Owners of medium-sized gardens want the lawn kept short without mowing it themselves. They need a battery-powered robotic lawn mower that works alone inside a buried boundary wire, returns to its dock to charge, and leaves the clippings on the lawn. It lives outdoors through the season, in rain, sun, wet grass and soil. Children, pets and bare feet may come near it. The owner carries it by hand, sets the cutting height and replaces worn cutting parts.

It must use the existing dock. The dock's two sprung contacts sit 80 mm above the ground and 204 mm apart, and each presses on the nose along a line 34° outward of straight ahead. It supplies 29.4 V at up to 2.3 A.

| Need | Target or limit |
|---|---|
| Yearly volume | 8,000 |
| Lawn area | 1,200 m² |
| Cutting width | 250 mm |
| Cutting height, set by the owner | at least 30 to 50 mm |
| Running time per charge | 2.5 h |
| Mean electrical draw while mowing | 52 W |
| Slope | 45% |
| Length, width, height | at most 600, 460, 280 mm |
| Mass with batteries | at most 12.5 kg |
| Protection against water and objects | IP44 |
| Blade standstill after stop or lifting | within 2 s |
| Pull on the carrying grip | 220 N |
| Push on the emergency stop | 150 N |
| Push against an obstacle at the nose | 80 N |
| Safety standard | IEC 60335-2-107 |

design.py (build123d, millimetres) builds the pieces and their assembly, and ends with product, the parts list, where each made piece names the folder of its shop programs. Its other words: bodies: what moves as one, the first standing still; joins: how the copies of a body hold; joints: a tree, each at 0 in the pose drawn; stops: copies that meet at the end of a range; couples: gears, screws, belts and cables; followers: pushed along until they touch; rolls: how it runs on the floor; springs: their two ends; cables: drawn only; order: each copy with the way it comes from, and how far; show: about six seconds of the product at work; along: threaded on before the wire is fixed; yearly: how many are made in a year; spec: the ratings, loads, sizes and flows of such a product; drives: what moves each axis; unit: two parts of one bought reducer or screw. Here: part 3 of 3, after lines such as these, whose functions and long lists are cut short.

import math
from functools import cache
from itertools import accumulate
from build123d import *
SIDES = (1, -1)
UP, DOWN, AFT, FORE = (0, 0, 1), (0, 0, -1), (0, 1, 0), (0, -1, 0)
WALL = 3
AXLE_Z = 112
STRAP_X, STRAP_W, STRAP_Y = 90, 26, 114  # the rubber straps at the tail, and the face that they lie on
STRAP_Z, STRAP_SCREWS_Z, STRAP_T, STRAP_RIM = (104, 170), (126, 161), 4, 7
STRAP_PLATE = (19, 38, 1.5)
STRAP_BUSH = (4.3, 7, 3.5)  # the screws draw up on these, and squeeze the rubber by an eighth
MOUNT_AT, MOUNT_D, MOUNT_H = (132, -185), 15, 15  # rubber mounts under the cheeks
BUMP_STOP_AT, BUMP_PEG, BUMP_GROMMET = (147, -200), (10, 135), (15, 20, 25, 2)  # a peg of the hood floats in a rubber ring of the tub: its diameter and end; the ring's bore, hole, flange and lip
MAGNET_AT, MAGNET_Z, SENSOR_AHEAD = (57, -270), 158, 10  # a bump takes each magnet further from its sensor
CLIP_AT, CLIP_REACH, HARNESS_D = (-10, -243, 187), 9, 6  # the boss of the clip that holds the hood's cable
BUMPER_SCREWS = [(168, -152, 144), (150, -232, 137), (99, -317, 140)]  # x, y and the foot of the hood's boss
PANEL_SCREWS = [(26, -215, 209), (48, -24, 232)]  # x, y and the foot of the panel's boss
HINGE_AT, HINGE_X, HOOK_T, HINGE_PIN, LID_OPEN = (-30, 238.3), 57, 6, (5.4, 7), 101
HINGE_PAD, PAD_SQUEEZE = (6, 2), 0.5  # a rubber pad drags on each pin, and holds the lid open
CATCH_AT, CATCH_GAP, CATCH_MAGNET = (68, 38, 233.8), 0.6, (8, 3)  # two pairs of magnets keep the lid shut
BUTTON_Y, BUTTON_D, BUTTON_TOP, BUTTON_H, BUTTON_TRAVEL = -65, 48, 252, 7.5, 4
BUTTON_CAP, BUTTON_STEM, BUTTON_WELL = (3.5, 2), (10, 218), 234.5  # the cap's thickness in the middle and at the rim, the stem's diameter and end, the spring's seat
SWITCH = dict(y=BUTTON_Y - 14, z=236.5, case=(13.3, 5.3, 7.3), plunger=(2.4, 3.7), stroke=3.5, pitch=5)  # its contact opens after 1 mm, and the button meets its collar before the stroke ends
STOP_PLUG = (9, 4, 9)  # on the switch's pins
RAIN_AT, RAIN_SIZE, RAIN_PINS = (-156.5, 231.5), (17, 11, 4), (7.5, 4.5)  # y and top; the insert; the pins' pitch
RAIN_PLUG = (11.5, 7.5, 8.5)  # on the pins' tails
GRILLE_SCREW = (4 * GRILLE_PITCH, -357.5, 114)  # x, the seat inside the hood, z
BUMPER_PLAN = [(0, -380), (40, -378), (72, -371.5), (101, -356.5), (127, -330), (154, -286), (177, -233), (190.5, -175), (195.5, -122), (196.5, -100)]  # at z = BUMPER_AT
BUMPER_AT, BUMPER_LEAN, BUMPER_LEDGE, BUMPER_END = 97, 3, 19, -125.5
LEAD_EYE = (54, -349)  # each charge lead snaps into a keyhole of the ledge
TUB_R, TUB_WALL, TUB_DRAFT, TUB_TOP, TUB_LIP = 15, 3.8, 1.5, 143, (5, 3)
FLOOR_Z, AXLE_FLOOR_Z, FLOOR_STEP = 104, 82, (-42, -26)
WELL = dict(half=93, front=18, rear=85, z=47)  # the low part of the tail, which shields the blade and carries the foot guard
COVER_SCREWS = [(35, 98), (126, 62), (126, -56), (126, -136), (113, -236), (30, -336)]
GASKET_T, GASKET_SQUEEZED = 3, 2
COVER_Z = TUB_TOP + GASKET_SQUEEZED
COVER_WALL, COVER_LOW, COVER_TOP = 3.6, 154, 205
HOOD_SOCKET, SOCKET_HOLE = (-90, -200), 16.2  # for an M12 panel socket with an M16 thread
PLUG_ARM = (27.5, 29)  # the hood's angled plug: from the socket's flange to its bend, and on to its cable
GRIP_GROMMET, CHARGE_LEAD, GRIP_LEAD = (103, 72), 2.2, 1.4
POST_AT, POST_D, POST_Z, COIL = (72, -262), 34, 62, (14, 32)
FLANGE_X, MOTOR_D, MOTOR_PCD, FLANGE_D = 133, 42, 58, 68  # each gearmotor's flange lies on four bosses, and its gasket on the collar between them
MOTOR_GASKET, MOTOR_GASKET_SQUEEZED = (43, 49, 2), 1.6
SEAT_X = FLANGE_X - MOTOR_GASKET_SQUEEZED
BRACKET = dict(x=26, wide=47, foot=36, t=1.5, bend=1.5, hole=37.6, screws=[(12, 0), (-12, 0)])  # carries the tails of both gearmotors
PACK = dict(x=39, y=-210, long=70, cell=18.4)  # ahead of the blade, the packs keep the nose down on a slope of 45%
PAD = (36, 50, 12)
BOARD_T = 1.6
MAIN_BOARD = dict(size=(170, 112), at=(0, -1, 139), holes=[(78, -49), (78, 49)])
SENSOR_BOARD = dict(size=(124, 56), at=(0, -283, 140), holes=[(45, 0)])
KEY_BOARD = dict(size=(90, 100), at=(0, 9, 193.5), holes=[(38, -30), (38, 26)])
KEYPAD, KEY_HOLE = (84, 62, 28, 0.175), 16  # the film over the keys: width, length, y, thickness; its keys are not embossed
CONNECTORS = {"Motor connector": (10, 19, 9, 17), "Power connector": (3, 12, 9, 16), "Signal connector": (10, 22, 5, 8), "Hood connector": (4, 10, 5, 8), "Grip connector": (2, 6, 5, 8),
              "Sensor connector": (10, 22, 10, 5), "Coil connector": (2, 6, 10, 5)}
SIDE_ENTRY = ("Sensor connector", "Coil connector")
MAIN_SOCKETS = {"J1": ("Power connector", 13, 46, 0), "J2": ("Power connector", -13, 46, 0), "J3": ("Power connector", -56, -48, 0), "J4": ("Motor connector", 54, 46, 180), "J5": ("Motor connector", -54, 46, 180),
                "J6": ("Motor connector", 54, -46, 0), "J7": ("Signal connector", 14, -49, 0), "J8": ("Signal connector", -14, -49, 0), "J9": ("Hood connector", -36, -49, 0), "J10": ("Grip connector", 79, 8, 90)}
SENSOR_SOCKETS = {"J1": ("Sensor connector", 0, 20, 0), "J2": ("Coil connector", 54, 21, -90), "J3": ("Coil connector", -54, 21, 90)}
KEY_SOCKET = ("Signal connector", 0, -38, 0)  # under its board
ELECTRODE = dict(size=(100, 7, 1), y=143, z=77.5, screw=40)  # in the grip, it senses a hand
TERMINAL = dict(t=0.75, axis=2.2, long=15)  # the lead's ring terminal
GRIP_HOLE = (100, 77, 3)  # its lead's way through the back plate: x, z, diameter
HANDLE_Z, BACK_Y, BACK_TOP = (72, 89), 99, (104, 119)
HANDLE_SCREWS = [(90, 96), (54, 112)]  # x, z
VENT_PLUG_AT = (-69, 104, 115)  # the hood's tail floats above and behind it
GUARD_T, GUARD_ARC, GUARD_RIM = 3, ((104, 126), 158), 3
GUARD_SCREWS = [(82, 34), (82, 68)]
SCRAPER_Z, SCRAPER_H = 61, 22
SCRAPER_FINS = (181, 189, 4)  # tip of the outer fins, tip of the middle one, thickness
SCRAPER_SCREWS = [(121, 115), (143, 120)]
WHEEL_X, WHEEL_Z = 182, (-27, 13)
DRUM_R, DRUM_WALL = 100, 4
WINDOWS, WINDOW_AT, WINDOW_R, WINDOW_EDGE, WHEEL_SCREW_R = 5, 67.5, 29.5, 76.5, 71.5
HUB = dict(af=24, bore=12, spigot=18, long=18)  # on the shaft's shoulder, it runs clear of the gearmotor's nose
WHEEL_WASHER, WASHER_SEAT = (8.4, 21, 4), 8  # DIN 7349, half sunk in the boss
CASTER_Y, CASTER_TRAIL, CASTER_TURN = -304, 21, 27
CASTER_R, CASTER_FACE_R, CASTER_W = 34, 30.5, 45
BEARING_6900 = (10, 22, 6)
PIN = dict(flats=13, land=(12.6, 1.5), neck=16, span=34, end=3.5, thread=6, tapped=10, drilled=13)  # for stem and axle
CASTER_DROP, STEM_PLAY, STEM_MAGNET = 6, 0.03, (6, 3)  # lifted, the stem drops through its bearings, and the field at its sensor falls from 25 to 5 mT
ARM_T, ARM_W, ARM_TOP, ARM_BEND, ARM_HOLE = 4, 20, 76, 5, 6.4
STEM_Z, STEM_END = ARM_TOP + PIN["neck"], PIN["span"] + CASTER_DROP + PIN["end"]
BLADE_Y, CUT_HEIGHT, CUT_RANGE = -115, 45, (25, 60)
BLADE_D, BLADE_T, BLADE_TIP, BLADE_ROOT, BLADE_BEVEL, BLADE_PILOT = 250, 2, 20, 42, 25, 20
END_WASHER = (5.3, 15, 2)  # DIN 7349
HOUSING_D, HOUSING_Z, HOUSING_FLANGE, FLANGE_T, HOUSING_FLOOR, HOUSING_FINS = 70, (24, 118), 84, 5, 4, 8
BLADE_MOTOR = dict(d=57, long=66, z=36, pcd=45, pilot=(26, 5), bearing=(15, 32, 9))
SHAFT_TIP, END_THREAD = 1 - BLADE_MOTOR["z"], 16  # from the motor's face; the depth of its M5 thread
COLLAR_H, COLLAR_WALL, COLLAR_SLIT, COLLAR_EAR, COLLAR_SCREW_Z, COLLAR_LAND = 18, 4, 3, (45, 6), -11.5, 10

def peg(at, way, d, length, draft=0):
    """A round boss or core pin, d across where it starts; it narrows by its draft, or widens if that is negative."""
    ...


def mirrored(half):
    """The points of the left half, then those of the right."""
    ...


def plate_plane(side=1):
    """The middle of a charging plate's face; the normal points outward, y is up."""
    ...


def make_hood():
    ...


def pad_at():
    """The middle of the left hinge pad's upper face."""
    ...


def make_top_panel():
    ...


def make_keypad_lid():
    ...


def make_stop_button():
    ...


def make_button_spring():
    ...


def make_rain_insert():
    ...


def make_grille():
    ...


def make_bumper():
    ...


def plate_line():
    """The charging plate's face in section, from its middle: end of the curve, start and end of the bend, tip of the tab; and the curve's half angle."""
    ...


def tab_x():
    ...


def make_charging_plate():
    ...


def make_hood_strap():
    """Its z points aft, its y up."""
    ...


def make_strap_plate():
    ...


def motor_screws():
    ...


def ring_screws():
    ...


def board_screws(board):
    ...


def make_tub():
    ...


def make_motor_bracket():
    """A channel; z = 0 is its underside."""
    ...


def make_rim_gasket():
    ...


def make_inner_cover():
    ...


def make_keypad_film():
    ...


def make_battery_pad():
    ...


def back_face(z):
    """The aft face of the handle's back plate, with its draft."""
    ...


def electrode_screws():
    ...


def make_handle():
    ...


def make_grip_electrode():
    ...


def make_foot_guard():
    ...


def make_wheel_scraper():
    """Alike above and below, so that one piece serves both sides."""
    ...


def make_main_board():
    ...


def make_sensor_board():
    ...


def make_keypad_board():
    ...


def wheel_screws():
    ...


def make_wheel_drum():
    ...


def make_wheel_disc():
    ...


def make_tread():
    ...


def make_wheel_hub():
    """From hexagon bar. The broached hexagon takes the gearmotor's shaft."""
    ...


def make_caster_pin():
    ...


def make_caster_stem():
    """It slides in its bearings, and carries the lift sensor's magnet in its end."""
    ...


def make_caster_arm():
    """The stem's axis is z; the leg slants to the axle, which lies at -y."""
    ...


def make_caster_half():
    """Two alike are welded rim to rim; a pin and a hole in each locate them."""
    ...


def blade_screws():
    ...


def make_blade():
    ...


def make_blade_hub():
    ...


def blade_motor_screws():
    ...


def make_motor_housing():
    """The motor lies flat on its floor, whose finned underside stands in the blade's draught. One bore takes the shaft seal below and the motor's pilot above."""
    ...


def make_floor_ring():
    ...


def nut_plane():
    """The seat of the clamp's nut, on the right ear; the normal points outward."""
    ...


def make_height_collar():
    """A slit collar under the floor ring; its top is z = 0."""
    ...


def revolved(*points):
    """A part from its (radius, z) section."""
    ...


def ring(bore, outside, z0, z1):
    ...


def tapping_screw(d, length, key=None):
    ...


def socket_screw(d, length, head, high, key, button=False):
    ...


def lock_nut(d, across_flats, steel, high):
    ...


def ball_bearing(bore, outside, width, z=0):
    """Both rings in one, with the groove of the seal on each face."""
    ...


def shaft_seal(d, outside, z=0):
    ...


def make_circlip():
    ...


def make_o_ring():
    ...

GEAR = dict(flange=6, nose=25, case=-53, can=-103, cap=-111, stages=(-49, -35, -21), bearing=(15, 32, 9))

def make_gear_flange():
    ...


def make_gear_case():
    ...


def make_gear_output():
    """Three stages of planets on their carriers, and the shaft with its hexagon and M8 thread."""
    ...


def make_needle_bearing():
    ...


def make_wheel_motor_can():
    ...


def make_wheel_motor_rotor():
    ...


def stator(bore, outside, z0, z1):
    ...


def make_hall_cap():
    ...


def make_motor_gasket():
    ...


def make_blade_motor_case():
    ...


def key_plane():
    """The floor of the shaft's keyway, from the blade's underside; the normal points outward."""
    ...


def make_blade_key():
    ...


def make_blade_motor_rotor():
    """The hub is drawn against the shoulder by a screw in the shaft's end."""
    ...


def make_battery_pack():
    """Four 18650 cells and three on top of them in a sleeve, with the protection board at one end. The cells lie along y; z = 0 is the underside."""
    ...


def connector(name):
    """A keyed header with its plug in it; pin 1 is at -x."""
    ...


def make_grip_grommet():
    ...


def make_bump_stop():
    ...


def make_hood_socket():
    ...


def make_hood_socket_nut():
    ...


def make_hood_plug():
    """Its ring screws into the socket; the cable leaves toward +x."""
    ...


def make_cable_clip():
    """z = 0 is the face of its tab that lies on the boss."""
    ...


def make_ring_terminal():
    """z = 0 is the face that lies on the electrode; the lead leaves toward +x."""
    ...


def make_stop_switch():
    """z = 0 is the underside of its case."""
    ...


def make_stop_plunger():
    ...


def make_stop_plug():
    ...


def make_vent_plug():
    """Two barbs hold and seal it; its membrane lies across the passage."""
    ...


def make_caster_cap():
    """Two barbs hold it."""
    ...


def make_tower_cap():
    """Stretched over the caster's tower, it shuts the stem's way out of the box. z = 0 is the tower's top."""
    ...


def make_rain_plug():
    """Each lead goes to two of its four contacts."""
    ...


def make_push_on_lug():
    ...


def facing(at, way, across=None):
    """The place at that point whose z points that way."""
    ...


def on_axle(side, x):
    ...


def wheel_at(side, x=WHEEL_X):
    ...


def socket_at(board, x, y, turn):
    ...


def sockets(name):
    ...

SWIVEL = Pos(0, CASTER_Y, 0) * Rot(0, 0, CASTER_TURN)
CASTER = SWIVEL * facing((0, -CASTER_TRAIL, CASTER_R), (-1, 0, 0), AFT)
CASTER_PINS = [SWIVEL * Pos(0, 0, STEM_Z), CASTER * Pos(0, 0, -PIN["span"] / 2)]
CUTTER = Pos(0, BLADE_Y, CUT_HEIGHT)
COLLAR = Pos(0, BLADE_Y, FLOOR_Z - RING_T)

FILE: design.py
BUTTON_END = Pos(0, BUTTON_Y, BUTTON_STEM[1]) * Rot(180, 0, 0)
STOP_SWITCH = Pos(0, SWITCH["y"], SWITCH["z"])
M12 = Pos(*HOOD_SOCKET, COVER_LOW - COVER_WALL)
KEY_HEADER = Pos(*KEY_BOARD["at"]) * Pos(*KEY_SOCKET[1:3]) * Rot(180, 0, 0)
ELECTRODE_SEATS = [facing((x, y, z - ELECTRODE["size"][2]), DOWN, (1, 0, 0)) for x, y, z in electrode_screws()]
LUG_PLACES = [plate_plane(side).location * Pos(-side * tab_x(), 0, plate_line()[3].Y + 6.5) for side in SIDES]

if __name__ == "__main__":
    screw_13, screw_16, screw_19 = (tapping_screw(4.2, length) for length in (13, 16, 19))
    screw_6, screw_9 = tapping_screw(2.9, 6.5), tapping_screw(2.9, 9.5)
    nut_m4, washer_m4 = lock_nut(4, 7, 3.2, 5), ring(4.3, 9, 0, 0.8)
    drum, disc, tread, hub = make_wheel_drum(), make_wheel_disc(), make_tread(), make_wheel_hub()
    plate, strap, strap_plate, scraper = make_charging_plate(), make_hood_strap(), make_strap_plate(), make_wheel_scraper()
    caster_half, circlip, disc_screw = make_caster_half(), make_circlip(), tapping_screw(4.2, 16, 2.5)
    inner_ring, outer_ring = ring(10, 13.8, 0, 6), revolved((7.1, 0.3), (9.5, 0.3), (9.5, 0), (11, 0), (11, 6), (9.5, 6), (9.5, 5.7), (7.1, 5.7))
    bearings = [place * Pos(0, 0, z) for place in CASTER_PINS for z in (0, PIN["span"] - BEARING_6900[2])]
    gearmotors = [on_axle(side, FLANGE_X) for side in SIDES]
    blade_motor = CUTTER * Pos(0, 0, BLADE_MOTOR["z"])
    straps = [facing((side * STRAP_X, STRAP_Y, 0), AFT, (-1, 0, 0)) for side in SIDES]
    mounts = [Pos(x, y, TUB_TOP) for x, y in mirrored([MOUNT_AT])]
    stud_plate = revolved((0, -10), (1.5, -10), (2, -9.5), (2, 0), (MOUNT_D / 2 - 0.3, 0), (MOUNT_D / 2 - 0.3, 1.5), (0, 1.5))
    motor_seats = [blade_motor * Pos(x, y, -HOUSING_FLOOR - 1) for x, y in blade_motor_screws()]
    assembly = Compound(children=[
        make_tub(),  # Tub-1
        Pos(0, 0, TUB_TOP - (GASKET_T - GASKET_SQUEEZED) / 2) * make_rim_gasket(),  # Rim gasket-1
        make_inner_cover(),  # Inner cover-1
        *[Pos(x, y, COVER_Z + WALL) * screw_16 for x, y in mirrored(COVER_SCREWS)],  # Cover screw
        M12 * make_hood_socket(),  # Hood socket-1
        M12 * ring(16.6, 19, -0.9, 0.25),  # Hood socket seal-1
        M12 * Pos(0, 0, COVER_WALL) * make_hood_socket_nut(),  # Hood socket nut-1
        M12 * make_hood_plug(),  # Hood plug-1
        Pos(*GRIP_GROMMET, AXLE_FLOOR_Z + TUB_WALL) * make_grip_grommet(),  # Grip grommet-1
        *[Pos(x, y, TUB_TOP) * make_bump_stop() for x, y in mirrored([BUMP_STOP_AT])],  # Bump stop
        facing(VENT_PLUG_AT, AFT) * make_vent_plug(),  # Vent plug-1
        make_handle(),  # Handle-1
        *[facing((x, back_face(z - 3), z), AFT) * screw_13 for x, z in mirrored(HANDLE_SCREWS)],  # Handle screw
        Pos(0, ELECTRODE["y"], ELECTRODE["z"] - ELECTRODE["size"][2]) * make_grip_electrode(),  # Grip electrode-1
        ELECTRODE_SEATS[0] * make_ring_terminal(),  # Ring terminal-1
        *[place * Pos(0, 0, under) * screw_9 for place, under in zip(ELECTRODE_SEATS, (TERMINAL["t"], 0))],  # Electrode screw
        make_foot_guard(),  # Foot guard-1
        *[facing((x, y, WELL["z"] - GUARD_T), DOWN) * screw_13 for x, y in mirrored(GUARD_SCREWS)],  # Guard screw
        *[Pos(0, 0, SCRAPER_Z) * Rot(0, turn, 0) * scraper for turn in (0, 180)],  # Wheel scraper
        *[Pos(x, y, SCRAPER_Z + WALL / 2) * screw_13 for x, y in mirrored(SCRAPER_SCREWS)],  # Scraper screw

        Pos(0, 0, AXLE_FLOOR_Z + TUB_WALL) * make_motor_bracket(),  # Motor bracket-1
        *[Pos(x, y, AXLE_FLOOR_Z + TUB_WALL + BRACKET["t"]) * screw_13 for x, y in BRACKET["screws"]],  # Bracket screw
        *[on_axle(side, (SEAT_X + FLANGE_X - MOTOR_GASKET[2]) / 2) * make_motor_gasket() for side in SIDES],  # Motor gasket
        *[place * make_gear_flange() for place in gearmotors],  # Gear flange
        *[place * make_gear_case() for place in gearmotors],  # Ring gear
        *[place * Pos(0, 0, -1) * make_needle_bearing() for place in gearmotors],  # Output needle bearing
        *[place * Pos(0, 0, 8) * ball_bearing(*GEAR["bearing"]) for place in gearmotors],  # Output ball bearing
        *[place * shaft_seal(14.4, 26.6, GEAR["nose"] - 7.5) for place in gearmotors],  # Output seal
        *[wheel_at(side, FLANGE_X) * make_gear_output() for side in SIDES],  # Gear output
        *[place * make_wheel_motor_can() for place in gearmotors],  # Wheel motor can
        *[place * stator(20, MOTOR_D - 3.2, GEAR["can"] + 5, GEAR["case"] - 5) for place in gearmotors],  # Wheel motor stator
        *[place * make_wheel_motor_rotor() for place in gearmotors],  # Wheel motor rotor
        *[place * make_hall_cap() for place in gearmotors],  # Hall cap
        *[facing((side * (FLANGE_X + GEAR["flange"]), y, z), (side, 0, 0)) * screw_19 for side in SIDES for y, z in motor_screws()],  # Flange screw
        *[wheel_at(side) * Pos(0, 0, -DRUM_WALL - HUB["long"]) * hub for side in SIDES],  # Wheel hub
        *[wheel_at(side) * drum for side in SIDES],  # Wheel drum
        *[wheel_at(side) * tread for side in SIDES],  # Tread
        *[wheel_at(side) * disc for side in SIDES],  # Wheel disc
        *[wheel_at(side) * Pos(x, y, 2.2) * disc_screw for side in SIDES for x, y in wheel_screws()],  # Disc screw
        *[wheel_at(side) * Pos(0, 0, WASHER_SEAT) * ring(*WHEEL_WASHER[:2], 0, WHEEL_WASHER[2]) for side in SIDES],  # Wheel washer
        *[wheel_at(side) * Pos(0, 0, WASHER_SEAT + WHEEL_WASHER[2]) * socket_screw(8, 20, 13, 8, 6) for side in SIDES],  # Wheel screw

        CASTER_PINS[0] * make_caster_stem(),  # Caster stem-1
        CASTER_PINS[0] * Pos(0, 0, STEM_END - STEM_MAGNET[1]) * peg((0, 0, 0), UP, *STEM_MAGNET),  # Stem magnet-1
        CASTER_PINS[1] * make_caster_pin(),  # Caster pin-1
        *[place * inner_ring for place in bearings],  # Caster bearing inner ring
        *[place * outer_ring for place in bearings],  # Caster bearing outer ring
        *[place * ring(10.2, 13, BEARING_6900[2], PIN["span"] - BEARING_6900[2]) for place in CASTER_PINS],  # Bearing spacer
        *[place * Pos(0, 0, PIN["span"] + drop + 0.05) * circlip for place, drop in zip(CASTER_PINS, (CASTER_DROP, 0))],  # Circlip
        SWIVEL * make_caster_arm(),  # Caster arm-1
        *[place * Pos(0, 0, -PIN["neck"] - ARM_T) * Rot(180, 0, 0) * socket_screw(6, 12, 10.5, 3.3, 4, True) for place in CASTER_PINS],  # Arm screw
        *[CASTER * Rot(0, turn, 0) * caster_half for turn in (0, 180)],  # Caster half
        CASTER * Pos(0, 0, CASTER_W / 2) * make_caster_cap(),  # Caster cap-1
        Pos(0, CASTER_Y, STEM_Z + PIN["span"]) * make_tower_cap(),  # Tower cap-1

        CUTTER * make_motor_housing(),  # Motor housing-1
        CUTTER * Pos(0, 0, HOUSING_Z[0]) * shaft_seal(14.4, 26.6),  # Blade seal-1
        blade_motor * make_blade_motor_case(),  # Blade motor case-1
        blade_motor * stator(28, BLADE_MOTOR["d"] - 4, 13, BLADE_MOTOR["long"] - 13),  # Blade motor stator-1
        *[blade_motor * Pos(0, 0, z) * ball_bearing(*BLADE_MOTOR["bearing"]) for z in (2, BLADE_MOTOR["long"] - BLADE_MOTOR["bearing"][2] - 2)],  # Blade motor bearing
        blade_motor * make_blade_motor_rotor(),  # Blade motor rotor-1
        *[place * ring(5.4, 7, 0, 1) for place in motor_seats],  # Screw seal ring
        *[place * ring(4.1, 5.4, -0.13, 1.13) for place in motor_seats],  # Screw seal lip
        *[place * Rot(180, 0, 0) * socket_screw(4, 12, 7, 4, 3) for place in motor_seats],  # Motor screw
        CUTTER * Pos(0, 0, BLADE_T) * make_blade_hub(),  # Blade hub-1
        CUTTER * key_plane().location * make_blade_key(),  # Blade key-1
        CUTTER * ring(*END_WASHER[:2], -END_WASHER[2], 0),  # End washer-1
        CUTTER * facing((0, 0, -END_WASHER[2]), DOWN) * socket_screw(5, 16, 9.5, 2.75, 3, True),  # End screw-1
        CUTTER * make_blade(),  # Blade-1
        *[CUTTER * facing((x, y, 0), DOWN) * socket_screw(5, 10, 8.5, 5, 4) for x, y in blade_screws()],  # Blade screw
        Pos(0, BLADE_Y, FLOOR_Z + 1.5) * make_o_ring(),  # Housing seal-1
        COLLAR * make_floor_ring(),  # Floor ring-1
        COLLAR * make_height_collar(),  # Height collar-1
        COLLAR * facing((*ring_screws()[0], 0), DOWN) * screw_13,  # Ring screw-1
        *[COLLAR * facing((x, y, -WALL), DOWN) * screw_16 for x, y in ring_screws()[1:]],  # Collar screw
        COLLAR * facing((-nut_plane().origin.X, COLLAR_EAR[0], COLLAR_SCREW_Z), (1, 0, 0)) * socket_screw(5, 25, 8.5, 5, 4),  # Clamp screw-1
        COLLAR * nut_plane().location * lock_nut(5, 8, 4.7, 6.2),  # Clamp nut-1

        *[Pos(side * PACK["x"], PACK["y"], FLOOR_Z + TUB_WALL) * make_battery_pack() for side in SIDES],  # Battery pack
        *[Pos(side * PACK["x"], PACK["y"], COVER_LOW - COVER_WALL - PAD[2]) * make_battery_pad() for side in SIDES],  # Battery pad
        Pos(*MAIN_BOARD["at"]) * make_main_board(),  # Main board-1
        Pos(*SENSOR_BOARD["at"]) * make_sensor_board(),  # Sensor board-1
        *[Pos(x, y, board["at"][2] + BOARD_T) * screw_9 for board in (MAIN_BOARD, SENSOR_BOARD) for x, y in board_screws(board)],  # Board screw
        Pos(*KEY_BOARD["at"]) * make_keypad_board(),  # Keypad board-1
        *[facing((x, y, KEY_BOARD["at"][2]), DOWN) * screw_9 for x, y in board_screws(KEY_BOARD)],  # Keypad screw
        Pos(0, KEYPAD[2], COVER_TOP) * make_keypad_film(),  # Keypad film-1
        *[place * connector("Motor connector") for place in sockets("Motor connector")],  # Motor connector
        *[place * connector("Power connector") for place in sockets("Power connector")],  # Power connector
        *[place * connector("Hood connector") for place in sockets("Hood connector")],  # Hood connector
        *[place * connector("Grip connector") for place in sockets("Grip connector")],  # Grip connector
        *[place * connector("Sensor connector") for place in sockets("Sensor connector")],  # Sensor connector
        *[place * connector("Coil connector") for place in sockets("Coil connector")],  # Coil connector
        *[place * connector("Signal connector") for place in [*sockets("Signal connector"), KEY_HEADER]],  # Signal connector
        *[Pos(x, y, POST_Z + TUB_WALL) * revolved((0, 0), (COIL[0] / 2, 0), (COIL[0] / 2, COIL[1] - 4), (4, COIL[1] - 4), (4, COIL[1]), (0, COIL[1])) for x, y in mirrored([POST_AT])],  # Loop coil

        make_hood(),  # Hood-1
        make_top_panel(),  # Top panel-1

        *[facing((x, y, z - 2.5), DOWN) * screw_9 for x, y, z in mirrored(PANEL_SCREWS)],  # Panel screw
        make_keypad_lid(),  # Keypad lid-1
        *[Pos(at) * revolved((0, 0), (HINGE_PAD[0] / 2, 0), (HINGE_PAD[0] / 2 - 0.5, -HINGE_PAD[1]), (0, -HINGE_PAD[1])) for at in mirrored([pad_at()])],  # Hinge pad
        *[Pos(x, y, z + up) * peg((0, 0, 0), UP, *CATCH_MAGNET) for up in (-CATCH_MAGNET[1], CATCH_GAP) for x, y, z in mirrored([CATCH_AT])],  # Catch magnet
        Pos(0, BUTTON_Y, BUTTON_TOP) * make_stop_button(),  # Stop button-1
        Pos(0, BUTTON_Y, BUTTON_WELL) * make_button_spring(),  # Button spring-1
        BUTTON_END * ring(4.3, 12, 0, 1),  # Button washer-1
        BUTTON_END * Pos(0, 0, 1) * screw_13,  # Button screw-1
        STOP_SWITCH * make_stop_switch(),  # Stop switch-1
        STOP_SWITCH * Pos(0, 0, SWITCH["case"][2]) * make_stop_plunger(),  # Stop plunger-1
        STOP_SWITCH * make_stop_plug(),  # Stop plug-1
        Pos(CLIP_AT) * make_cable_clip(),  # Cable clip-1
        facing(CLIP_AT, DOWN) * Pos(0, 0, 2.4) * screw_9,  # Clip screw-1
        Pos(0, RAIN_AT[0], RAIN_AT[1] - RAIN_SIZE[2]) * make_rain_insert(),  # Rain insert-1
        *[Pos(x * RAIN_PINS[0] / 2, RAIN_AT[0] + y * RAIN_PINS[1] / 2, RAIN_AT[1] - 11) * revolved((0, 0), (0.8, 0), (1, 0.2), (1, 19.8), (0.8, 20), (0, 20)) for x in SIDES for y in SIDES],  # Rain pin
        Pos(0, RAIN_AT[0], RAIN_AT[1] - RAIN_SIZE[2]) * make_rain_plug(),  # Rain plug-1
        make_grille(),  # Grille-1
        *[facing(at, AFT) * ring(3.2, 9, 0, 0.8) for at in mirrored([GRILLE_SCREW])],  # Grille washer
        *[facing(at, AFT) * Pos(0, 0, 0.8) * screw_6 for at in mirrored([GRILLE_SCREW])],  # Grille screw
        make_bumper(),  # Bumper-1
        *[facing((x, y, z - WALL), DOWN) * screw_13 for x, y, z in mirrored(BUMPER_SCREWS)],  # Bumper screw
        *[plate_plane(side).location * plate for side in SIDES],  # Charging plate
        *[place * make_push_on_lug() for place in LUG_PLACES],  # Push-on lug
        *[Pos(x, y, MAGNET_Z) * revolved((0, 0), (6, 0), (6, 5), (0, 5)) for x, y in mirrored([MAGNET_AT])],  # Hood magnet
        *[place * strap for place in straps],  # Hood strap
        *[place * Pos(0, z) * ring(*STRAP_BUSH[:2], 0, STRAP_BUSH[2]) for z in STRAP_SCREWS_Z for place in straps],  # Strap bush
        *[place * Pos(0, STRAP_SCREWS_Z[0], STRAP_BUSH[2]) * strap_plate for place in straps],  # Strap plate
        *[place * Pos(0, STRAP_SCREWS_Z[0], STRAP_BUSH[2] + STRAP_PLATE[2]) * screw_19 for place in straps],  # Strap screw
        *[place * Pos(0, STRAP_SCREWS_Z[1], STRAP_BUSH[2]) * washer_m4 for place in straps],  # Strap washer
        *[place * Pos(0, STRAP_SCREWS_Z[1], STRAP_BUSH[2] + 0.8) * socket_screw(4, 16, 7.6, 2.2, 2.5, True) for place in straps],  # Strap bolt
        *[place * Pos(0, STRAP_SCREWS_Z[1], -WALL - 0.1) * Rot(180, 0, 0) * nut_m4 for place in straps],  # Strap nut
        *[place * stud_plate for place in mounts],  # Mount lower plate
        *[place * revolved((0, 1.5), (MOUNT_D / 2, 1.5), (MOUNT_D / 2, MOUNT_H - 1.5), (0, MOUNT_H - 1.5)) for place in mounts],  # Mount rubber
        *[place * Pos(0, 0, MOUNT_H) * Rot(180, 0, 0) * stud_plate for place in mounts],  # Mount upper plate
        *[place * Pos(0, 0, MOUNT_H) * Rot(180, 0, 0) * ring(4, 5, -10, 0) for place in mounts],  # Mount insert
        *[place * Pos(0, 0, -TUB_LIP[1]) * Rot(180, 0, 0) * nut_m4 for place in mounts],  # Mount nut
    ])


# ---------------------------------------------------------------- the product

def copies(name, last, first=1):
    return [f"{name}-{k}" for k in range(first, last + 1)]


def made(name, material, finish, **more):
    return name, {"folder": name.lower().replace(" ", "_"), "material": material, "finish": finish, **more}


def bought(name, what, material=None, finish=None, grams=None, **more):
    return name, {key: value for key, value in dict(bought=what, material=material, finish=finish, grams=grams, **more).items() if value}


def thread(male, d, pitch, start, end):
    return {"male": male, "d": d, "pitch": pitch, "from": list(start), "to": list(end)}


def put(names, way=None, travel=40, **more):
    return {"put": [names] if isinstance(names, str) else names, **({"from": list(way), "travel": travel} if way else {}), **more}


def joint(name, kind, on, at, axis, **more):
    return {"name": name, "type": kind, "on": on, "moves": name, "at": list(at), "axis": list(axis), **more}


def cable(d, colour, *points):
    """Each point is a place and a direction, on the frame unless a body is named first."""
    return {"d": d, "finish": f"{colour} plastic", "through": [[*(point[:-2] or ["frame"]), list(point[-2]), list(point[-1])] for point in points]}


def plug(name, board=MAIN_BOARD, table=MAIN_SOCKETS):
    """Where the cable enters that plug."""
    kind, *place = table[name]
    _, _, deep, high = CONNECTORS[kind]
    return (socket_at(board, *place) * (Pos(0, deep / 2, high / 2) if kind in SIDE_ENTRY else Pos(0, 0, high))).position


def hand(side, *points):
    return [tuple((side * x, y, z) for x, y, z in point) for point in points]


GEARMOTOR = "brushless planetary gear motor 25.9 V 30 W, 42 mm, 150:1, 4.5 N m at 40 rpm, with Hall sensors"
MOWER_MOTOR = "brushless motor 25.9 V 110 W, 57 mm, 0.28 N m at 3600 rpm, 15 mm shaft, with Hall sensors and thermistor"
PANEL_SOCKET = "sealed M12 panel socket, A-coded, 8 contacts of 2 A, with its O-ring and M16 nut"
MICROSWITCH = "sealed long-stroke microswitch 13.3 x 5.3, break contact, 3.5 mm stroke, IP67, 12 V 0.1 A"
CASTER_BEARING = "sealed ball bearing 6900-2RS, 10 x 22 x 6"
BONDED_SEAL = "bonded seal M4, 4.1 x 7 x 1, nbr"
MOUNT = "rubber buffer mount 15 x 15 M4, two studs 10 mm"
STUD = [thread(True, 4, 0.7, (0, 0, 0), (0, 0, -10))]
GLOSS, SATIN, GREY = "#141416 plastic", "#26262a plastic", "#343438 plastic"
SHAFT_END = WHEEL_X + WASHER_SEAT - 1 - FLANGE_X
AXLE_WAY = tuple(CASTER.z_axis.direction)
AXLE_BACK = tuple(-CASTER.z_axis.direction)
CLIP_EYE = Vector(CLIP_AT) + Vector(0, -CLIP_REACH, -1.2)
SHEATH_END = CLIP_EYE - Vector(4, 0, 0)  # the hood's cable fans out here
MAIN_HEADERS = [*copies("Motor connector", 3), *copies("Power connector", 3), *copies("Signal connector", 2), "Hood connector-1", "Grip connector-1"]
SENSOR_HEADERS = ["Sensor connector-1", *copies("Coil connector", 2)]
WHEELS = {"left": (1, 1), "right": (2, -1)}  # the number of its copies, and its side


def gearmotor_parts(k):
    return [f"{name}-{k}" for name in ("Gear flange", "Ring gear", "Output needle bearing", "Output ball bearing", "Output seal", "Gear output",
                                       "Wheel motor can", "Wheel motor stator", "Wheel motor rotor", "Hall cap")]


def bearing(k):
    return [f"Caster bearing inner ring-{k}", f"Caster bearing outer ring-{k}"]


def pack_lead(side, name):
    """Plus, minus and the thermistor, from a pack's aft end past the motor housing to the main board."""
    return cable(4.5, "red", *hand(side, ((60, PACK["y"] + PACK["long"] / 2, 133), AFT), ((62, -120, 136), (0.1, 1, 0.1)), ((71, -55, 154), (0, 1, 0.4)), ((26, 26, 179), (-0.7, 1, 0))), (plug(name), DOWN))


def charge_lead(side):
    """From the hood's cable down behind the nose, through the bumper's keyhole to the plate's lug."""
    lug, (x, y) = LUG_PLACES[side < 0], LEAD_EYE
    return cable(CHARGE_LEAD, "red" if side > 0 else "black", (SHEATH_END + Vector(0, -1.2, 1.2 * side), (-1, 0, 0)), ((-26, -268, 183 + 1.2 * side), FORE), ((28 * side - 7, -298, 172), (0.4 + 0.9 * side, -1, -0.3)),
                 *hand(side, ((46, -320, 163), (0.4, -1, -0.4)), ((53, -344, 136), (0, -0.25, -1)), ((x, y, 103), DOWN), ((x, y, 95), DOWN)), ((lug * Pos(0, 0, -15)).position, lug.z_axis.direction))


def hood_lead(side, lane, *last):
    """One of a pair of thin leads from the hood's cable, aft under the hood's crown."""
    x = side * 0.8 - 12 - lane
    return cable(1.4, "white", (SHEATH_END + Vector(0, 1.2, side * 0.8), (-1, 0, 0)), ((x - 9, -240, 188), (0, 1, 0.3)), ((x, -205, 201), (0.2, 1, 0.35)), *last)


def rain_lead(side):
    y, z = RAIN_AT
    return hood_lead(side, 0, ((2 * side, y - 12, 210), (0.1, 1, 0)), ((2 * side, y, z - RAIN_SIZE[2] - RAIN_PLUG[2]), UP))


def stop_lead(side):
    x, y = side * SWITCH["pitch"] / 2, SWITCH["y"]
    return hood_lead(side, 3.2, ((side - 14, -155, 214), (0, 1, 0.1)), ((x, y - 12, 218), (0.1, 1, 0)), ((x, y, SWITCH["z"] - STOP_PLUG[2]), UP))


def socket_lead(d, colour, off, end):
    """From the hood's socket along the tub's right wall to a plug of the main board."""
    x, y, z = (M12 * Pos(off, 0, -13)).position
    return cable(d, colour, ((x, y, z), DOWN), ((x, y + 13, z - 11), AFT), ((x, y + 40, z), (0, 1, 0.6)), ((x + 4 + off, -120, 162), (0.2, 1, 0.4)), ((end.X - 8, -72, 174), (0.5, 1, 0)), (end, DOWN))


def coil_lead(side, name, end):
    """One end of a loop coil's winding, up to its plug at the sensor board's edge."""
    (x, y), mouth = POST_AT, plug(name, SENSOR_BOARD, SENSOR_SOCKETS) + Vector(0, end, 0)
    return cable(1.4, "grey", *hand(side, ((x, y + end, POST_Z + TUB_WALL + COIL[1]), UP), ((x, y + end, mouth.Z - 11), UP)), (mouth, (-side, 0, 0)))


def grip_lead():
    """From the electrode along the handle's left leg, through the back plate and up through the tub's floor."""
    (x, z, _), (u, v) = GRIP_HOLE, GRIP_GROMMET
    return cable(GRIP_LEAD, "white", ((ELECTRODE_SEATS[0] * Pos(TERMINAL["long"], 0, TERMINAL["axis"])).position, (1, -0.15, 0)), ((80, 131.5, z), (1, -1, 0)), ((95, 111, z), (0.6, -1, 0)),
                 ((x, BACK_Y + 3.5, z), FORE), ((x, BACK_Y - 2, z), FORE), ((u, v + 7, AXLE_FLOOR_Z - 9), FORE), ((u, v, AXLE_FLOOR_Z - 2), UP), ((u, v, AXLE_FLOOR_Z + 8), UP),
                 ((98, 45, 140), (-0.2, -0.7, 1)), ((87, 17, 162), (-1, -1, 0)), (plug("J10"), DOWN))


product = {
    "name": "Robotic lawn mower",
    "yearly": 8000,
    "pieces": dict([
        made("Hood", "ASA", GLOSS), made("Top panel", "ASA", GREY), made("Keypad lid", "ASA", GREY), made("Grille", "ASA", SATIN), made("Bumper", "ASA", SATIN),
        made("Stop button", "ASA", "#d8141e plastic"), made("Rain insert", "ASA", SATIN), made("Button spring", "stainless steel 304", "stainless steel"),
        made("Charging plate", "stainless steel 304", "stainless steel"), made("Hood strap", "rubber EPDM", "black rubber"), made("Strap plate", "steel DC01", "dark grey paint"),
        made("Tub", "PP-GF30", SATIN), made("Inner cover", "PA6-GF30", SATIN), made("Motor bracket", "galvanised steel DX51D", "zinc steel"), made("Rim gasket", "foam", "black foam"), made("Motor gasket", "rubber EPDM", "black rubber"),
        made("Keypad film", "PET", "#b8bcc0 plastic"), made("Battery pad", "foam", "dark grey foam"),
        made("Handle", "PA6-GF30", SATIN), made("Grip electrode", "stainless steel 304", "stainless steel"), made("Foot guard", "PP-GF30", SATIN), made("Wheel scraper", "PA6-GF30", SATIN),
        made("Main board", "FR4", "green"), made("Sensor board", "FR4", "green"), made("Keypad board", "FR4", "green"),
        made("Wheel drum", "PP-GF30", SATIN), made("Wheel disc", "PP-GF30", SATIN), made("Tread", "rubber EPDM", "#2c2c30 rubber"), made("Wheel hub", "aluminium 6061-T6", "black anodised aluminium"),
        made("Caster stem", "stainless steel 303", "stainless steel"), made("Caster pin", "stainless steel 303", "stainless steel"), made("Caster arm", "mild steel S235", "black paint"), made("Caster half", "PP-GF30", SATIN),
        made("Blade", "stainless steel 420", "stainless steel"), made("Blade hub", "aluminium 6061-T6", "aluminium"), made("Motor housing", "aluminium A380", "aluminium"),
        made("Floor ring", "stainless steel 304", "stainless steel"), made("Height collar", "PA6-GF30", SATIN),

        bought("Gear flange", GEARMOTOR, "aluminium", "aluminium", 85), bought("Ring gear", GEARMOTOR, "steel", "blackened steel", 195),
        bought("Output needle bearing", GEARMOTOR, "steel", "steel", 36), bought("Output ball bearing", GEARMOTOR, "steel", "steel", 30),
        bought("Output seal", GEARMOTOR, "rubber", "black rubber", 5), bought("Gear output", GEARMOTOR, "steel", "steel", 250, threads=[thread(False, 8, 1.25, (0, 0, SHAFT_END), (0, 0, SHAFT_END - 18))]),
        bought("Wheel motor can", GEARMOTOR, "steel", "zinc steel", 110), bought("Wheel motor stator", GEARMOTOR, "steel", "copper", 190), bought("Wheel motor rotor", GEARMOTOR, "steel", "steel", 75),
        bought("Hall cap", GEARMOTOR, "PA6", "black plastic", 12),
        bought("Blade motor case", MOWER_MOTOR, "aluminium", "aluminium", 160, threads=[thread(False, 4, 0.7, (x, y, 0), (x, y, 9)) for x, y in blade_motor_screws()]),
        bought("Blade motor stator", MOWER_MOTOR, "steel", "copper", 420), bought("Blade motor bearing", MOWER_MOTOR, "steel", "steel", 30),
        bought("Blade motor rotor", MOWER_MOTOR, "steel", "steel", 235, threads=[thread(False, 5, 0.8, (0, 0, SHAFT_TIP), (0, 0, SHAFT_TIP + END_THREAD))]),
        bought("Battery pack", "lithium-ion battery pack 25.9 V 3 Ah, 7 cells 18650, with protection board and thermistor", "PVC", "#2a5db0 plastic", 450),
        bought("Loop coil", "ferrite rod coil 14 x 32, 100 mH", "ferrite", "copper", 22),
        bought("Motor connector", "keyed 10-way header and plug, 3 mm pitch, 12.5 A", "PA6", "black plastic", 6), bought("Power connector", "keyed 3-way header and plug, 3 mm pitch, 12.5 A", "PA6", "black plastic", 3),
        *(bought(name, f"keyed {CONNECTORS[name][0]}-way {'side-entry ' * (name in SIDE_ENTRY)}header and plug, 2 mm pitch, 2 A", "PA6", "white plastic", grams)
          for name, grams in (("Signal connector", 2), ("Hood connector", 1), ("Grip connector", 1), ("Sensor connector", 2), ("Coil connector", 1))),
        bought("Hood socket", PANEL_SOCKET, "brass", "nickel", 20, threads=[thread(True, 16, 1.5, (0, 0, 0), (0, 0, 10)), thread(False, 12, 1, (0, 0, 1), (0, 0, 10))]),
        bought("Hood socket seal", PANEL_SOCKET, "rubber", "black rubber", 0.1), bought("Hood socket nut", PANEL_SOCKET, "brass", "nickel", 2.8, threads=[thread(False, 16, 1.5, (0, 0, 0), (0, 0, 3))]),
        bought("Hood plug", "circular cable plug M12 A, 8 pins, angled, 30 V, 2 A", "PA6", "black plastic", 23, threads=[thread(True, 12, 1, (0, 0, 1.5), (0, 0, 10))]),
        bought("Stop switch", MICROSWITCH, "PBT", "black plastic", 0.8), bought("Stop plunger", MICROSWITCH, "acetal", "white plastic", 0.04), bought("Stop plug", "sealed 2-way socket for 1 mm pins", "PA6", "black plastic", 0.5),
        bought("Cable clip", "nylon P-clip for a 6 mm cable", "PA6", "black plastic", 0.6), bought("Ring terminal", "insulated ring lug for M3, 0.5 to 1.5 mm2", "copper", "red plastic", 0.6),
        bought("Push-on lug", "insulated locking push-on lug 6.3 x 0.8", "brass", "blue plastic", 1), bought("Rain plug", "sealed 4-way socket for 2 mm pins", "PA6", "black plastic", 1.5),
        bought("Caster bearing inner ring", CASTER_BEARING, "steel", "steel", 3.3), bought("Caster bearing outer ring", CASTER_BEARING, "steel", "steel", 6.2),
        bought("Circlip", "shaft circlip DIN 471 10 x 1, groove 9.6 x 1.1", "spring steel", "blackened spring steel", 0.4, flexible=True),
        bought("Bearing spacer", "bearing spacer 10.2 x 13 x 22", "steel", "zinc steel", 9), bought("Caster cap", "ribbed end plug for a 23 mm bore", "HDPE", "black plastic", 1),
        bought("Tower cap", "rubber end cap for a 28 mm tube", "rubber", "black rubber", 4),
        bought("Screw seal ring", BONDED_SEAL, "steel", "zinc steel", 0.12), bought("Screw seal lip", BONDED_SEAL, "rubber", "black rubber", 0.02),
        bought("Blade seal", "rotary shaft seal 15 x 26 x 7, type A, nbr", "rubber", "black rubber", 5), bought("Housing seal", "ORING 70x2.5"),
        bought("Grip grommet", f"rubber grommet for a 10 mm hole, one lead of {GRIP_LEAD} mm", "rubber", "black rubber", 0.8),
        bought("Bump stop", "rubber grommet for a 20 mm hole, 20 x 15, 3 mm panel", "rubber", "black rubber", 2), bought("Hinge pad", "FOOT 6x2"),
        bought("Vent plug", "press-in membrane vent 7 mm, IP67", "TPE", "#3f7fe0 plastic", 1.5),
        bought("Hood magnet", "MAGNET 12x5"), bought("Catch magnet", "MAGNET 8x3"), bought("Stem magnet", "MAGNET 6x3"),
        bought("Strap bush", "spacer bush 4.3 x 7 x 3.5", "steel", "zinc steel", 0.7), bought("Rain pin", "ISO2338 2x20", finish="stainless steel"),
        bought("Mount lower plate", MOUNT, "zinc steel", "zinc steel", 2.9, threads=STUD), bought("Mount rubber", MOUNT, "rubber, 55 shore a", "black", 2.4),
        bought("Mount upper plate", MOUNT, "zinc steel", "zinc steel", 2.9, threads=STUD), bought("Mount insert", "INSERT M4x10"), bought("Mount nut", "ISO10511 M4"),
        *(bought(name, "TAPPING 4.2x13", finish="stainless steel") for name in ("Handle screw", "Bracket screw", "Guard screw", "Scraper screw", "Ring screw", "Bumper screw", "Button screw")),
        *(bought(name, "TAPPING 4.2x16", finish="stainless steel") for name in ("Cover screw", "Disc screw", "Collar screw")),
        *(bought(name, "TAPPING 4.2x19", finish="stainless steel") for name in ("Flange screw", "Strap screw")),
        bought("Grille screw", "TAPPING 2.9x6.5", finish="stainless steel"), *(bought(name, "TAPPING 2.9x9.5", finish="stainless steel") for name in ("Board screw", "Keypad screw", "Panel screw", "Clip screw", "Electrode screw")),
        # Wheel, arm, motor, blade and end screws go in with locking compound, which is not listed as a join
        bought("Wheel screw", "ISO4762 M8x20", finish="stainless steel"), bought("Wheel washer", "washer 8.4 x 21 x 4, DIN 7349", "steel", "blackened steel", 9),
        bought("Arm screw", "ISO7380 M6x12", finish="stainless steel"), bought("Motor screw", "ISO4762 M4x12", finish="stainless steel"), bought("Blade screw", "ISO4762 M5x10", finish="stainless steel"),
        bought("Blade key", "parallel key DIN6885 A 4 x 4 x 16, steel C45", "steel", "steel", 1.9), bought("End washer", "washer 5.3 x 15 x 2, DIN 7349", "stainless steel", "stainless steel", 2.4),
        bought("End screw", "ISO7380 M5x16", finish="stainless steel"), bought("Clamp screw", "ISO4762 M5x25", finish="stainless steel"), bought("Clamp nut", "ISO7040 M5"),
        bought("Button washer", "large washer 4.3 x 12 x 1, ISO 7093", "steel", "zinc steel", 0.8), bought("Grille washer", "large washer 3.2 x 9 x 0.8, ISO 7093", "steel", "zinc steel", 0.3),
        bought("Strap bolt", "ISO7380 M4x16", finish="blackened steel"), bought("Strap washer", "ISO7089 M4", finish="blackened steel"), bought("Strap nut", "ISO10511 M4"),
    ]),
    "bodies": {
        "frame": ["Tub-1"],
        **{f"{name} wheel": [f"{piece}-{k}" for piece in ("Gear output", "Wheel hub", "Wheel drum", "Tread", "Wheel disc", "Wheel washer", "Wheel screw")] + copies("Disc screw", WINDOWS * k, WINDOWS * (k - 1) + 1)
           for name, (k, _) in WHEELS.items()},
        **{f"{name} rotor": [f"Wheel motor rotor-{k}"] for name, (k, _) in WHEELS.items()},
        "cutting height": ["Motor housing-1", "Blade seal-1", "Blade motor case-1", "Blade motor stator-1", *copies("Blade motor bearing", 2),
                           *copies("Screw seal ring", 4), *copies("Screw seal lip", 4), *copies("Motor screw", 4)],
        "blade": ["Blade motor rotor-1", "Blade key-1", "Blade hub-1", "End washer-1", "End screw-1", "Blade-1", *copies("Blade screw", 4)],
        "caster swivel": [*copies("Caster bearing inner ring", 2), "Bearing spacer-1"],
        "caster drop": ["Caster stem-1", "Stem magnet-1", "Caster arm-1", "Caster pin-1", *copies("Caster bearing inner ring", 4, 3), "Bearing spacer-2", *copies("Circlip", 2), *copies("Arm screw", 2)],
        "caster wheel": [*copies("Caster half", 2), *copies("Caster bearing outer ring", 4, 3), "Caster cap-1"],
        "lid": ["Keypad lid-1", *copies("Catch magnet", 4, 3)],
        "stop button": ["Stop button-1", "Button washer-1", "Button screw-1"],
        "stop contact": ["Stop plunger-1"],
    },
    "joins": [
        ["Caster half-1", "Caster half-2", "weld"], ["Caster cap-1", "Caster half-1", "press"], ["Caster bearing outer ring-3", "Caster half-2", "press"], ["Caster bearing outer ring-4", "Caster half-1", "press"],
        *([name, "Tub-1", "press"] for name in (*copies("Caster bearing outer ring", 2), *copies("Loop coil", 2), "Vent plug-1", "Tower cap-1")),
        *([name, "Tub-1", "snap"] for name in ("Grip grommet-1", *copies("Bump stop", 2))), ["Circlip-1", "Caster stem-1", "snap"], ["Circlip-2", "Caster pin-1", "snap"], ["Stem magnet-1", "Caster stem-1", "glue"],
        *([name, "Top panel-1", "glue"] for name in ("Stop switch-1", *copies("Hinge pad", 2))), ["Stop plug-1", "Stop switch-1", "press"],
        ["Blade seal-1", "Motor housing-1", "press"], ["Keypad film-1", "Inner cover-1", "glue"], ["Rain insert-1", "Top panel-1", "glue"],
        *([name, "Rain insert-1", "glue"] for name in copies("Rain pin", 4)), *([name, "Rain plug-1", "press"] for name in copies("Rain pin", 4)),
        *([name, "Inner cover-1", "glue"] for name in copies("Battery pad", 2)), *([name, "Keypad lid-1", "glue"] for name in copies("Catch magnet", 4, 3)),
        *([name, "Hood-1", "glue"] for name in (*copies("Hood magnet", 2), *copies("Catch magnet", 2))),
        *([name, "Hood-1", "press"] for name in copies("Mount insert", 2)),  # knurled inserts, melted in
        *([name, "Bumper-1", "glue"] for name in copies("Charging plate", 2)), *([f"Push-on lug-{k}", f"Charging plate-{k}", "press"] for k in (1, 2)),
        *([name, "Main board-1", "solder"] for name in MAIN_HEADERS), *([name, "Sensor board-1", "solder"] for name in SENSOR_HEADERS), ["Signal connector-3", "Keypad board-1", "solder"],
    ],
    "joints": [
        *(joint(f"{name} wheel", "hinge", "frame", (side * (FLANGE_X + 8), 0, AXLE_Z), (1, 0, 0)) for name, (_, side) in WHEELS.items()),
        *(joint(f"{name} rotor", "hinge", "frame", (side * (FLANGE_X + GEAR["case"]), 0, AXLE_Z), (1, 0, 0)) for name, (_, side) in WHEELS.items()),
        joint("cutting height", "slide", "frame", (0, BLADE_Y, FLOOR_Z), UP, range=[height - CUT_HEIGHT for height in CUT_RANGE], holds_by=["Height collar-1", "Motor housing-1"]),
        joint("blade", "hinge", "cutting height", (0, BLADE_Y, CUT_HEIGHT + BLADE_MOTOR["z"]), DOWN),
        joint("caster swivel", "hinge", "frame", (0, CASTER_Y, FLOOR_Z), UP), joint("caster drop", "slide", "caster swivel", (0, CASTER_Y, FLOOR_Z), UP, range=[-CASTER_DROP, 0], lifted=True),
        joint("caster wheel", "hinge", "caster drop", CASTER.position, AXLE_BACK),
        joint("lid", "hinge", "frame", (0, *HINGE_AT), (1, 0, 0), range=[0, LID_OPEN], holds_by=["Hinge pad-1", "Keypad lid-1"]),
        joint("stop button", "slide", "frame", (0, BUTTON_Y, BUTTON_WELL), DOWN, range=[0, BUTTON_TRAVEL]), joint("stop contact", "slide", "frame", STOP_SWITCH.position, DOWN, range=[0, SWITCH["stroke"]]),
    ],
    "stops": [{"joint": "cutting height", "at": CUT_RANGE[0] - CUT_HEIGHT, "between": ["Motor housing-1", "Tub-1"]},
              {"joint": "cutting height", "at": CUT_RANGE[1] - CUT_HEIGHT, "between": ["Motor housing-1", "Inner cover-1"]},
              {"joint": "caster drop", "at": 0, "between": ["Caster stem-1", "Caster bearing inner ring-1"]},
              {"joint": "caster drop", "at": -CASTER_DROP, "between": ["Circlip-1", "Caster bearing inner ring-2"]},
              {"joint": "lid", "at": 0, "between": ["Keypad lid-1", "Hood-1"]}, {"joint": "lid", "at": LID_OPEN, "between": ["Keypad lid-1", "Top panel-1"]},
              {"joint": "stop button", "at": 0, "between": ["Button washer-1", "Top panel-1"]}, {"joint": "stop button", "at": BUTTON_TRAVEL, "between": ["Stop button-1", "Top panel-1"]}],
    "couples": [{"follows": f"{name} rotor", "drive": f"{name} wheel", "ratio": 150, "between": [f"Wheel motor rotor-{k}", f"Gear output-{k}"], "unit": True} for name, (k, _) in WHEELS.items()],
    "followers": [{"joint": "stop contact", "between": ["Stop plunger-1", "Stop button-1"], "toward": -1}],
    "springs": [{"copy": "Button spring-1", "from": ["frame", [0, BUTTON_Y, BUTTON_WELL]], "to": ["stop button", [0, BUTTON_Y, BUTTON_TOP - BUTTON_CAP[0]]]}],
    "drives": [*({"joint": f"{name} wheel", "by": [f"Wheel motor stator-{k}", f"Wheel motor rotor-{k}"], "rated": 4.5, "peak": 9, "speed": 240} for name, (k, _) in WHEELS.items()),
               {"joint": "blade", "by": ["Blade motor stator-1", "Blade motor rotor-1"], "rated": 0.28, "peak": 0.55, "speed": 21600}],
    "rolls": {"along": list(FORE), "wheels": [["left wheel", "Tread-1"], ["right wheel", "Tread-2"], ["caster wheel", *copies("Caster half", 2)]]},
    # Rails: 25.9 V from both packs (J1, J2), each behind a 10 A fuse, through a main switch that only the ON key closes; 5 V and 3.3 V for logic and sensors.
    # Charge: 29.4 V, 2.3 A from the nose plates by the hood's cable (two contacts a pole) to J3, with a 3 A fuse, a shunt and a switch that the controller opens when the packs are full, hot or cold.
    # Left wheel, right wheel and blade motor: a driver and three-phase bridge each (J4, J5, J6: phases, Hall sensors, the blade motor's thermistor; 1.5 A, limited to 3; blade 5 A, limited to 10); they brake through their bridges.
    # The stop switch's break contact and the rain pins: the hood's cable, to J9. An open loop brakes all three motors until the START key is pressed. Keys and lamps: J7.
    # Bump sensors, lift sensor and both loop coils: the sensor board, on J8. Grip electrode: J10. A dropped caster or a hand on the grip brakes the blade, whatever the controller asks.
    "cables": [
        *(pack_lead(side, name) for side, name in zip(SIDES, ("J1", "J2"))),
        *(cable(5, "black", *hand(side, ((FLANGE_X + GEAR["cap"], 0, AXLE_Z + 8), (-1, 0, 0)), ((5, 19, 121), AFT), ((10, 44, 123), (0.4, 1, 0.1)), ((22, 67, 150), UP), ((38, 56, 177), (1, -0.7, 0))), (plug(name), DOWN))
          for side, name in zip(SIDES, ("J4", "J5"))),
        # the blade motor's cable leaves its housing aft, between the two ribs that the housing stops against
        cable(5, "black", ("cutting height", (6, BLADE_Y + 4, CUT_HEIGHT + BLADE_MOTOR["z"] + BLADE_MOTOR["long"]), UP), ("cutting height", (6, BLADE_Y + 24, 174), (0, 1, 0.25)),
              ((30, -54, 181), (1, 0.35, 0)), (plug("J6"), DOWN)),
        # the keypad's cable lies in a loop, so that the inner cover can be set aside before it is unplugged
        cable(3.5, "grey", ((KEY_HEADER * Pos(0, 0, CONNECTORS[KEY_SOCKET[0]][3])).position, DOWN), ((-10, -16, 169), (-0.7, 1, -0.15)), ((-16, 14, 166), (0.3, 1, 0)), ((0, 24, 165), (1, 0, 0)),
              ((18, 4, 164), FORE), ((16, -32, 164), (-0.1, -1, 0)), (plug("J7"), DOWN)),
        cable(3.5, "grey", (plug("J1", SENSOR_BOARD, SENSOR_SOCKETS), AFT), ((0, -190, 143), AFT), ((-20, -167, 142), (-1, 0.5, 0)), ((-53, -122, 146), (0, 1, 0.2)), ((-27, -62, 164), (1, 0.9, 0)), (plug("J8"), DOWN)),
        *(coil_lead(side, name, end) for side, name in zip(SIDES, ("J2", "J3")) for end in SIDES), grip_lead(),
        socket_lead(CHARGE_LEAD, "red", -2.4, plug("J3") - Vector(3, 0, 0)), socket_lead(CHARGE_LEAD, "black", 0, plug("J3") + Vector(3, 0, 0)), socket_lead(2.6, "grey", 2.4, plug("J9")),
        # the hood's cable lies in a loop, so that the hood can be raised before it is unplugged
        cable(HARNESS_D, "black", ((M12 * Pos(PLUG_ARM[1], 0, PLUG_ARM[0])).position, (1, 0, 0)), ((20, HOOD_SOCKET[1], 178), (1, 0, 0)), ((46, -226, 181), FORE),
              (CLIP_EYE + Vector(30, 0, 0), (-1, 0, 0)), (SHEATH_END, (-1, 0, 0))),
        *(lead(side) for lead in (charge_lead, rain_lead, stop_lead) for side in SIDES),
    ],
    "order": [
        put("Tub-1"), put(bearing(1), DOWN), put("Bearing spacer-1", UP), put(bearing(2), UP), put(copies("Loop coil", 2), UP, 90), put("Vent plug-1", AFT),
        put(["Grip grommet-1", *copies("Bump stop", 2)], UP, 70), put("Motor bracket-1", UP, 70), put(copies("Bracket screw", 2), UP, 70),
        *(step for k, side in WHEELS.values() for step in (
            put(f"Motor gasket-{k}", (side, 0, 0)), put(gearmotor_parts(k), (side, 0, 0), 130), put(copies("Flange screw", 4 * k, 4 * k - 3), (side, 0, 0)))),
        {"group": "cutter", "steps": [
            put("Motor housing-1"), put(["Blade motor case-1", "Blade motor stator-1", "Blade motor rotor-1", *copies("Blade motor bearing", 2)], UP, 130),
            *(put([f"Screw seal {part}-{k}" for part in ("ring", "lip")], DOWN) for k in range(1, 5)), put(copies("Motor screw", 4), DOWN), put("Blade seal-1", DOWN)]},
        put("@cutter", UP, 150), put("Housing seal-1", DOWN, 70), put("Floor ring-1", DOWN, 70), put("Ring screw-1", DOWN), put("Height collar-1", DOWN, 70), put(copies("Collar screw", 2), DOWN),
        put("Clamp nut-1", (-1, 0, 0), 20), put("Clamp screw-1", (1, 0, 0)),
        {"group": "caster", "steps": [
            put("Caster half-1"), put("Caster half-2", AXLE_BACK), put(bearing(3), AXLE_BACK), put("Bearing spacer-2", AXLE_WAY), put(bearing(4), AXLE_WAY),
            put("Caster pin-1", AXLE_BACK, 60), put("Circlip-2", AXLE_WAY), put("Caster cap-1", AXLE_WAY),
            {"group": "stem", "steps": [put("Caster stem-1"), put("Stem magnet-1", UP), put("Caster arm-1", DOWN), put("Arm screw-1", DOWN)]}, put("@stem", AXLE_BACK, 60), put("Arm screw-2", AXLE_BACK)]},
        put("@caster", DOWN, 80), put("Circlip-1", UP),
        put("Tower cap-1", UP), put(copies("Battery pack", 2), UP, 70),
        {"group": "controller", "steps": [put("Main board-1"), put(MAIN_HEADERS, UP)]}, put("@controller", UP),
        {"group": "sensors", "steps": [put("Sensor board-1"), put(SENSOR_HEADERS, UP)]}, put("@sensors", UP), put(copies("Board screw", 6), UP),
        put("Rim gasket-1", UP, 60),
        {"group": "cover", "steps": [
            put("Keypad board-1"), put("Signal connector-3", DOWN), put("Inner cover-1", UP, 70), put(copies("Keypad screw", 4), DOWN), put("Keypad film-1", UP),
            put(copies("Battery pad", 2), DOWN), put(["Hood socket-1", "Hood socket seal-1"], DOWN), put("Hood socket nut-1", UP)]},
        put("@cover", UP, 70), put(copies("Cover screw", 12), UP),
        {"group": "grip", "steps": [put("Handle-1"), put("Grip electrode-1", DOWN), put("Ring terminal-1", DOWN), put(copies("Electrode screw", 2), DOWN)]}, put("@grip", AFT), put(copies("Handle screw", 4), AFT),
        {"group": "guard", "steps": [put("Foot guard-1"), put(copies("Wheel scraper", 2), UP), put(copies("Scraper screw", 4), UP)]}, put("@guard", DOWN), put(copies("Guard screw", 4), DOWN),
        {"group": "hood", "steps": [
            put("Hood-1"), put([*copies("Mount insert", 2), *copies("Hood magnet", 2)], DOWN), put(copies("Catch magnet", 2), UP),
            *(put([f"Mount {part}-{k}" for part in ("lower plate", "rubber", "upper plate")], DOWN) for k in (1, 2)),
            {"group": "panel", "steps": [
                put("Top panel-1"), put("Rain insert-1", UP), put(copies("Rain pin", 4), UP), put(["Stop switch-1", "Stop plunger-1"], UP), put("Button spring-1", UP), put("Stop button-1", UP),
                put("Button washer-1", DOWN), put("Button screw-1", DOWN), put(copies("Hinge pad", 2), DOWN),
                {"group": "flap", "steps": [put("Keypad lid-1"), put(copies("Catch magnet", 4, 3), DOWN)]}, put("@flap", AFT, 60)]},
            put("@panel", UP, 60), put(copies("Panel screw", 4), DOWN), put(["Rain plug-1", "Stop plug-1"], DOWN), put("Cable clip-1", DOWN), put("Clip screw-1", DOWN),
            put("Grille-1", FORE), put(copies("Grille washer", 2), AFT), put(copies("Grille screw", 2), AFT),
            {"group": "bumper", "steps": [put("Bumper-1"), *(step for k, side in WHEELS.values() for step in (
                put(f"Charging plate-{k}", plate_plane(side).z_dir), put(f"Push-on lug-{k}", -plate_plane(side).z_dir, 20)))]},
            put("@bumper", DOWN, 130), put(copies("Bumper screw", 6), DOWN),
            put(copies("Hood strap", 2), AFT), put(copies("Strap bush", 4), AFT), put(copies("Strap washer", 2), AFT), put(copies("Strap bolt", 2), AFT), put(copies("Strap nut", 2), FORE)]},
        put("Hood plug-1", UP), put("@hood", UP, 220), put(copies("Mount nut", 2), DOWN), put(copies("Strap plate", 2), AFT), put(copies("Strap screw", 2), AFT),
        *(step for name, (k, side) in WHEELS.items() for step in (
            {"group": f"{name} wheel", "steps": [
                put(f"Wheel drum-{k}"), put(f"Wheel hub-{k}", (-side, 0, 0)), put(f"Tread-{k}", (side, 0, 0), 50), put(f"Wheel disc-{k}", (side, 0, 0)),
                put(copies("Disc screw", WINDOWS * k, WINDOWS * (k - 1) + 1), (side, 0, 0))]},
            put(f"@{name} wheel", (side, 0, 0), 70), put(f"Wheel washer-{k}", (side, 0, 0)), put(f"Wheel screw-{k}", (side, 0, 0)))),
        put("Blade key-1", (1, 0, 0), 20), put("Blade hub-1", DOWN), put("End washer-1", DOWN), put("End screw-1", DOWN), put("Blade-1", DOWN), put(copies("Blade screw", 4), DOWN),
    ],
    "show": [{"move": {"lid": 90, "cutting height": -15}, "seconds": 1}, {"move": {"lid": 0, "caster swivel": 180 - CASTER_TURN}, "seconds": 1},
             {"move": {"roll": 900, "blade": 5400}, "seconds": 2.5, "steady": True}, {"move": {"roll": 600, "blade": 7200, "caster swivel": 360 - CASTER_TURN}, "seconds": 1},
             {"move": {"stop button": BUTTON_TRAVEL}, "seconds": 0.4}, {"move": {"stop button": 0, "cutting height": 0}, "seconds": 0.6}],
    "spec": {"grams": 11000, "size": [None, 540, 252], "volts": 25.9, "watts": 52, "ip": 44, "run_hours": 2.5,
             "loads": [{"on": "Handle-1", "newtons": 220, "way": list(AFT)}, {"on": "Stop button-1", "newtons": 150, "way": list(DOWN)}, {"on": "Bumper-1", "newtons": 80, "way": list(AFT), "at": [0, BUMPER_PLAN[0][1], BUMPER_AT]},
                       {"on": "Wheel scraper-1", "newtons": 80, "way": list(DOWN), "at": [SCRAPER_FINS[0], 114, SCRAPER_Z]}, {"joint": "left wheel", "newton_metres": 9}, {"joint": "blade", "newton_metres": 0.55}]},
}
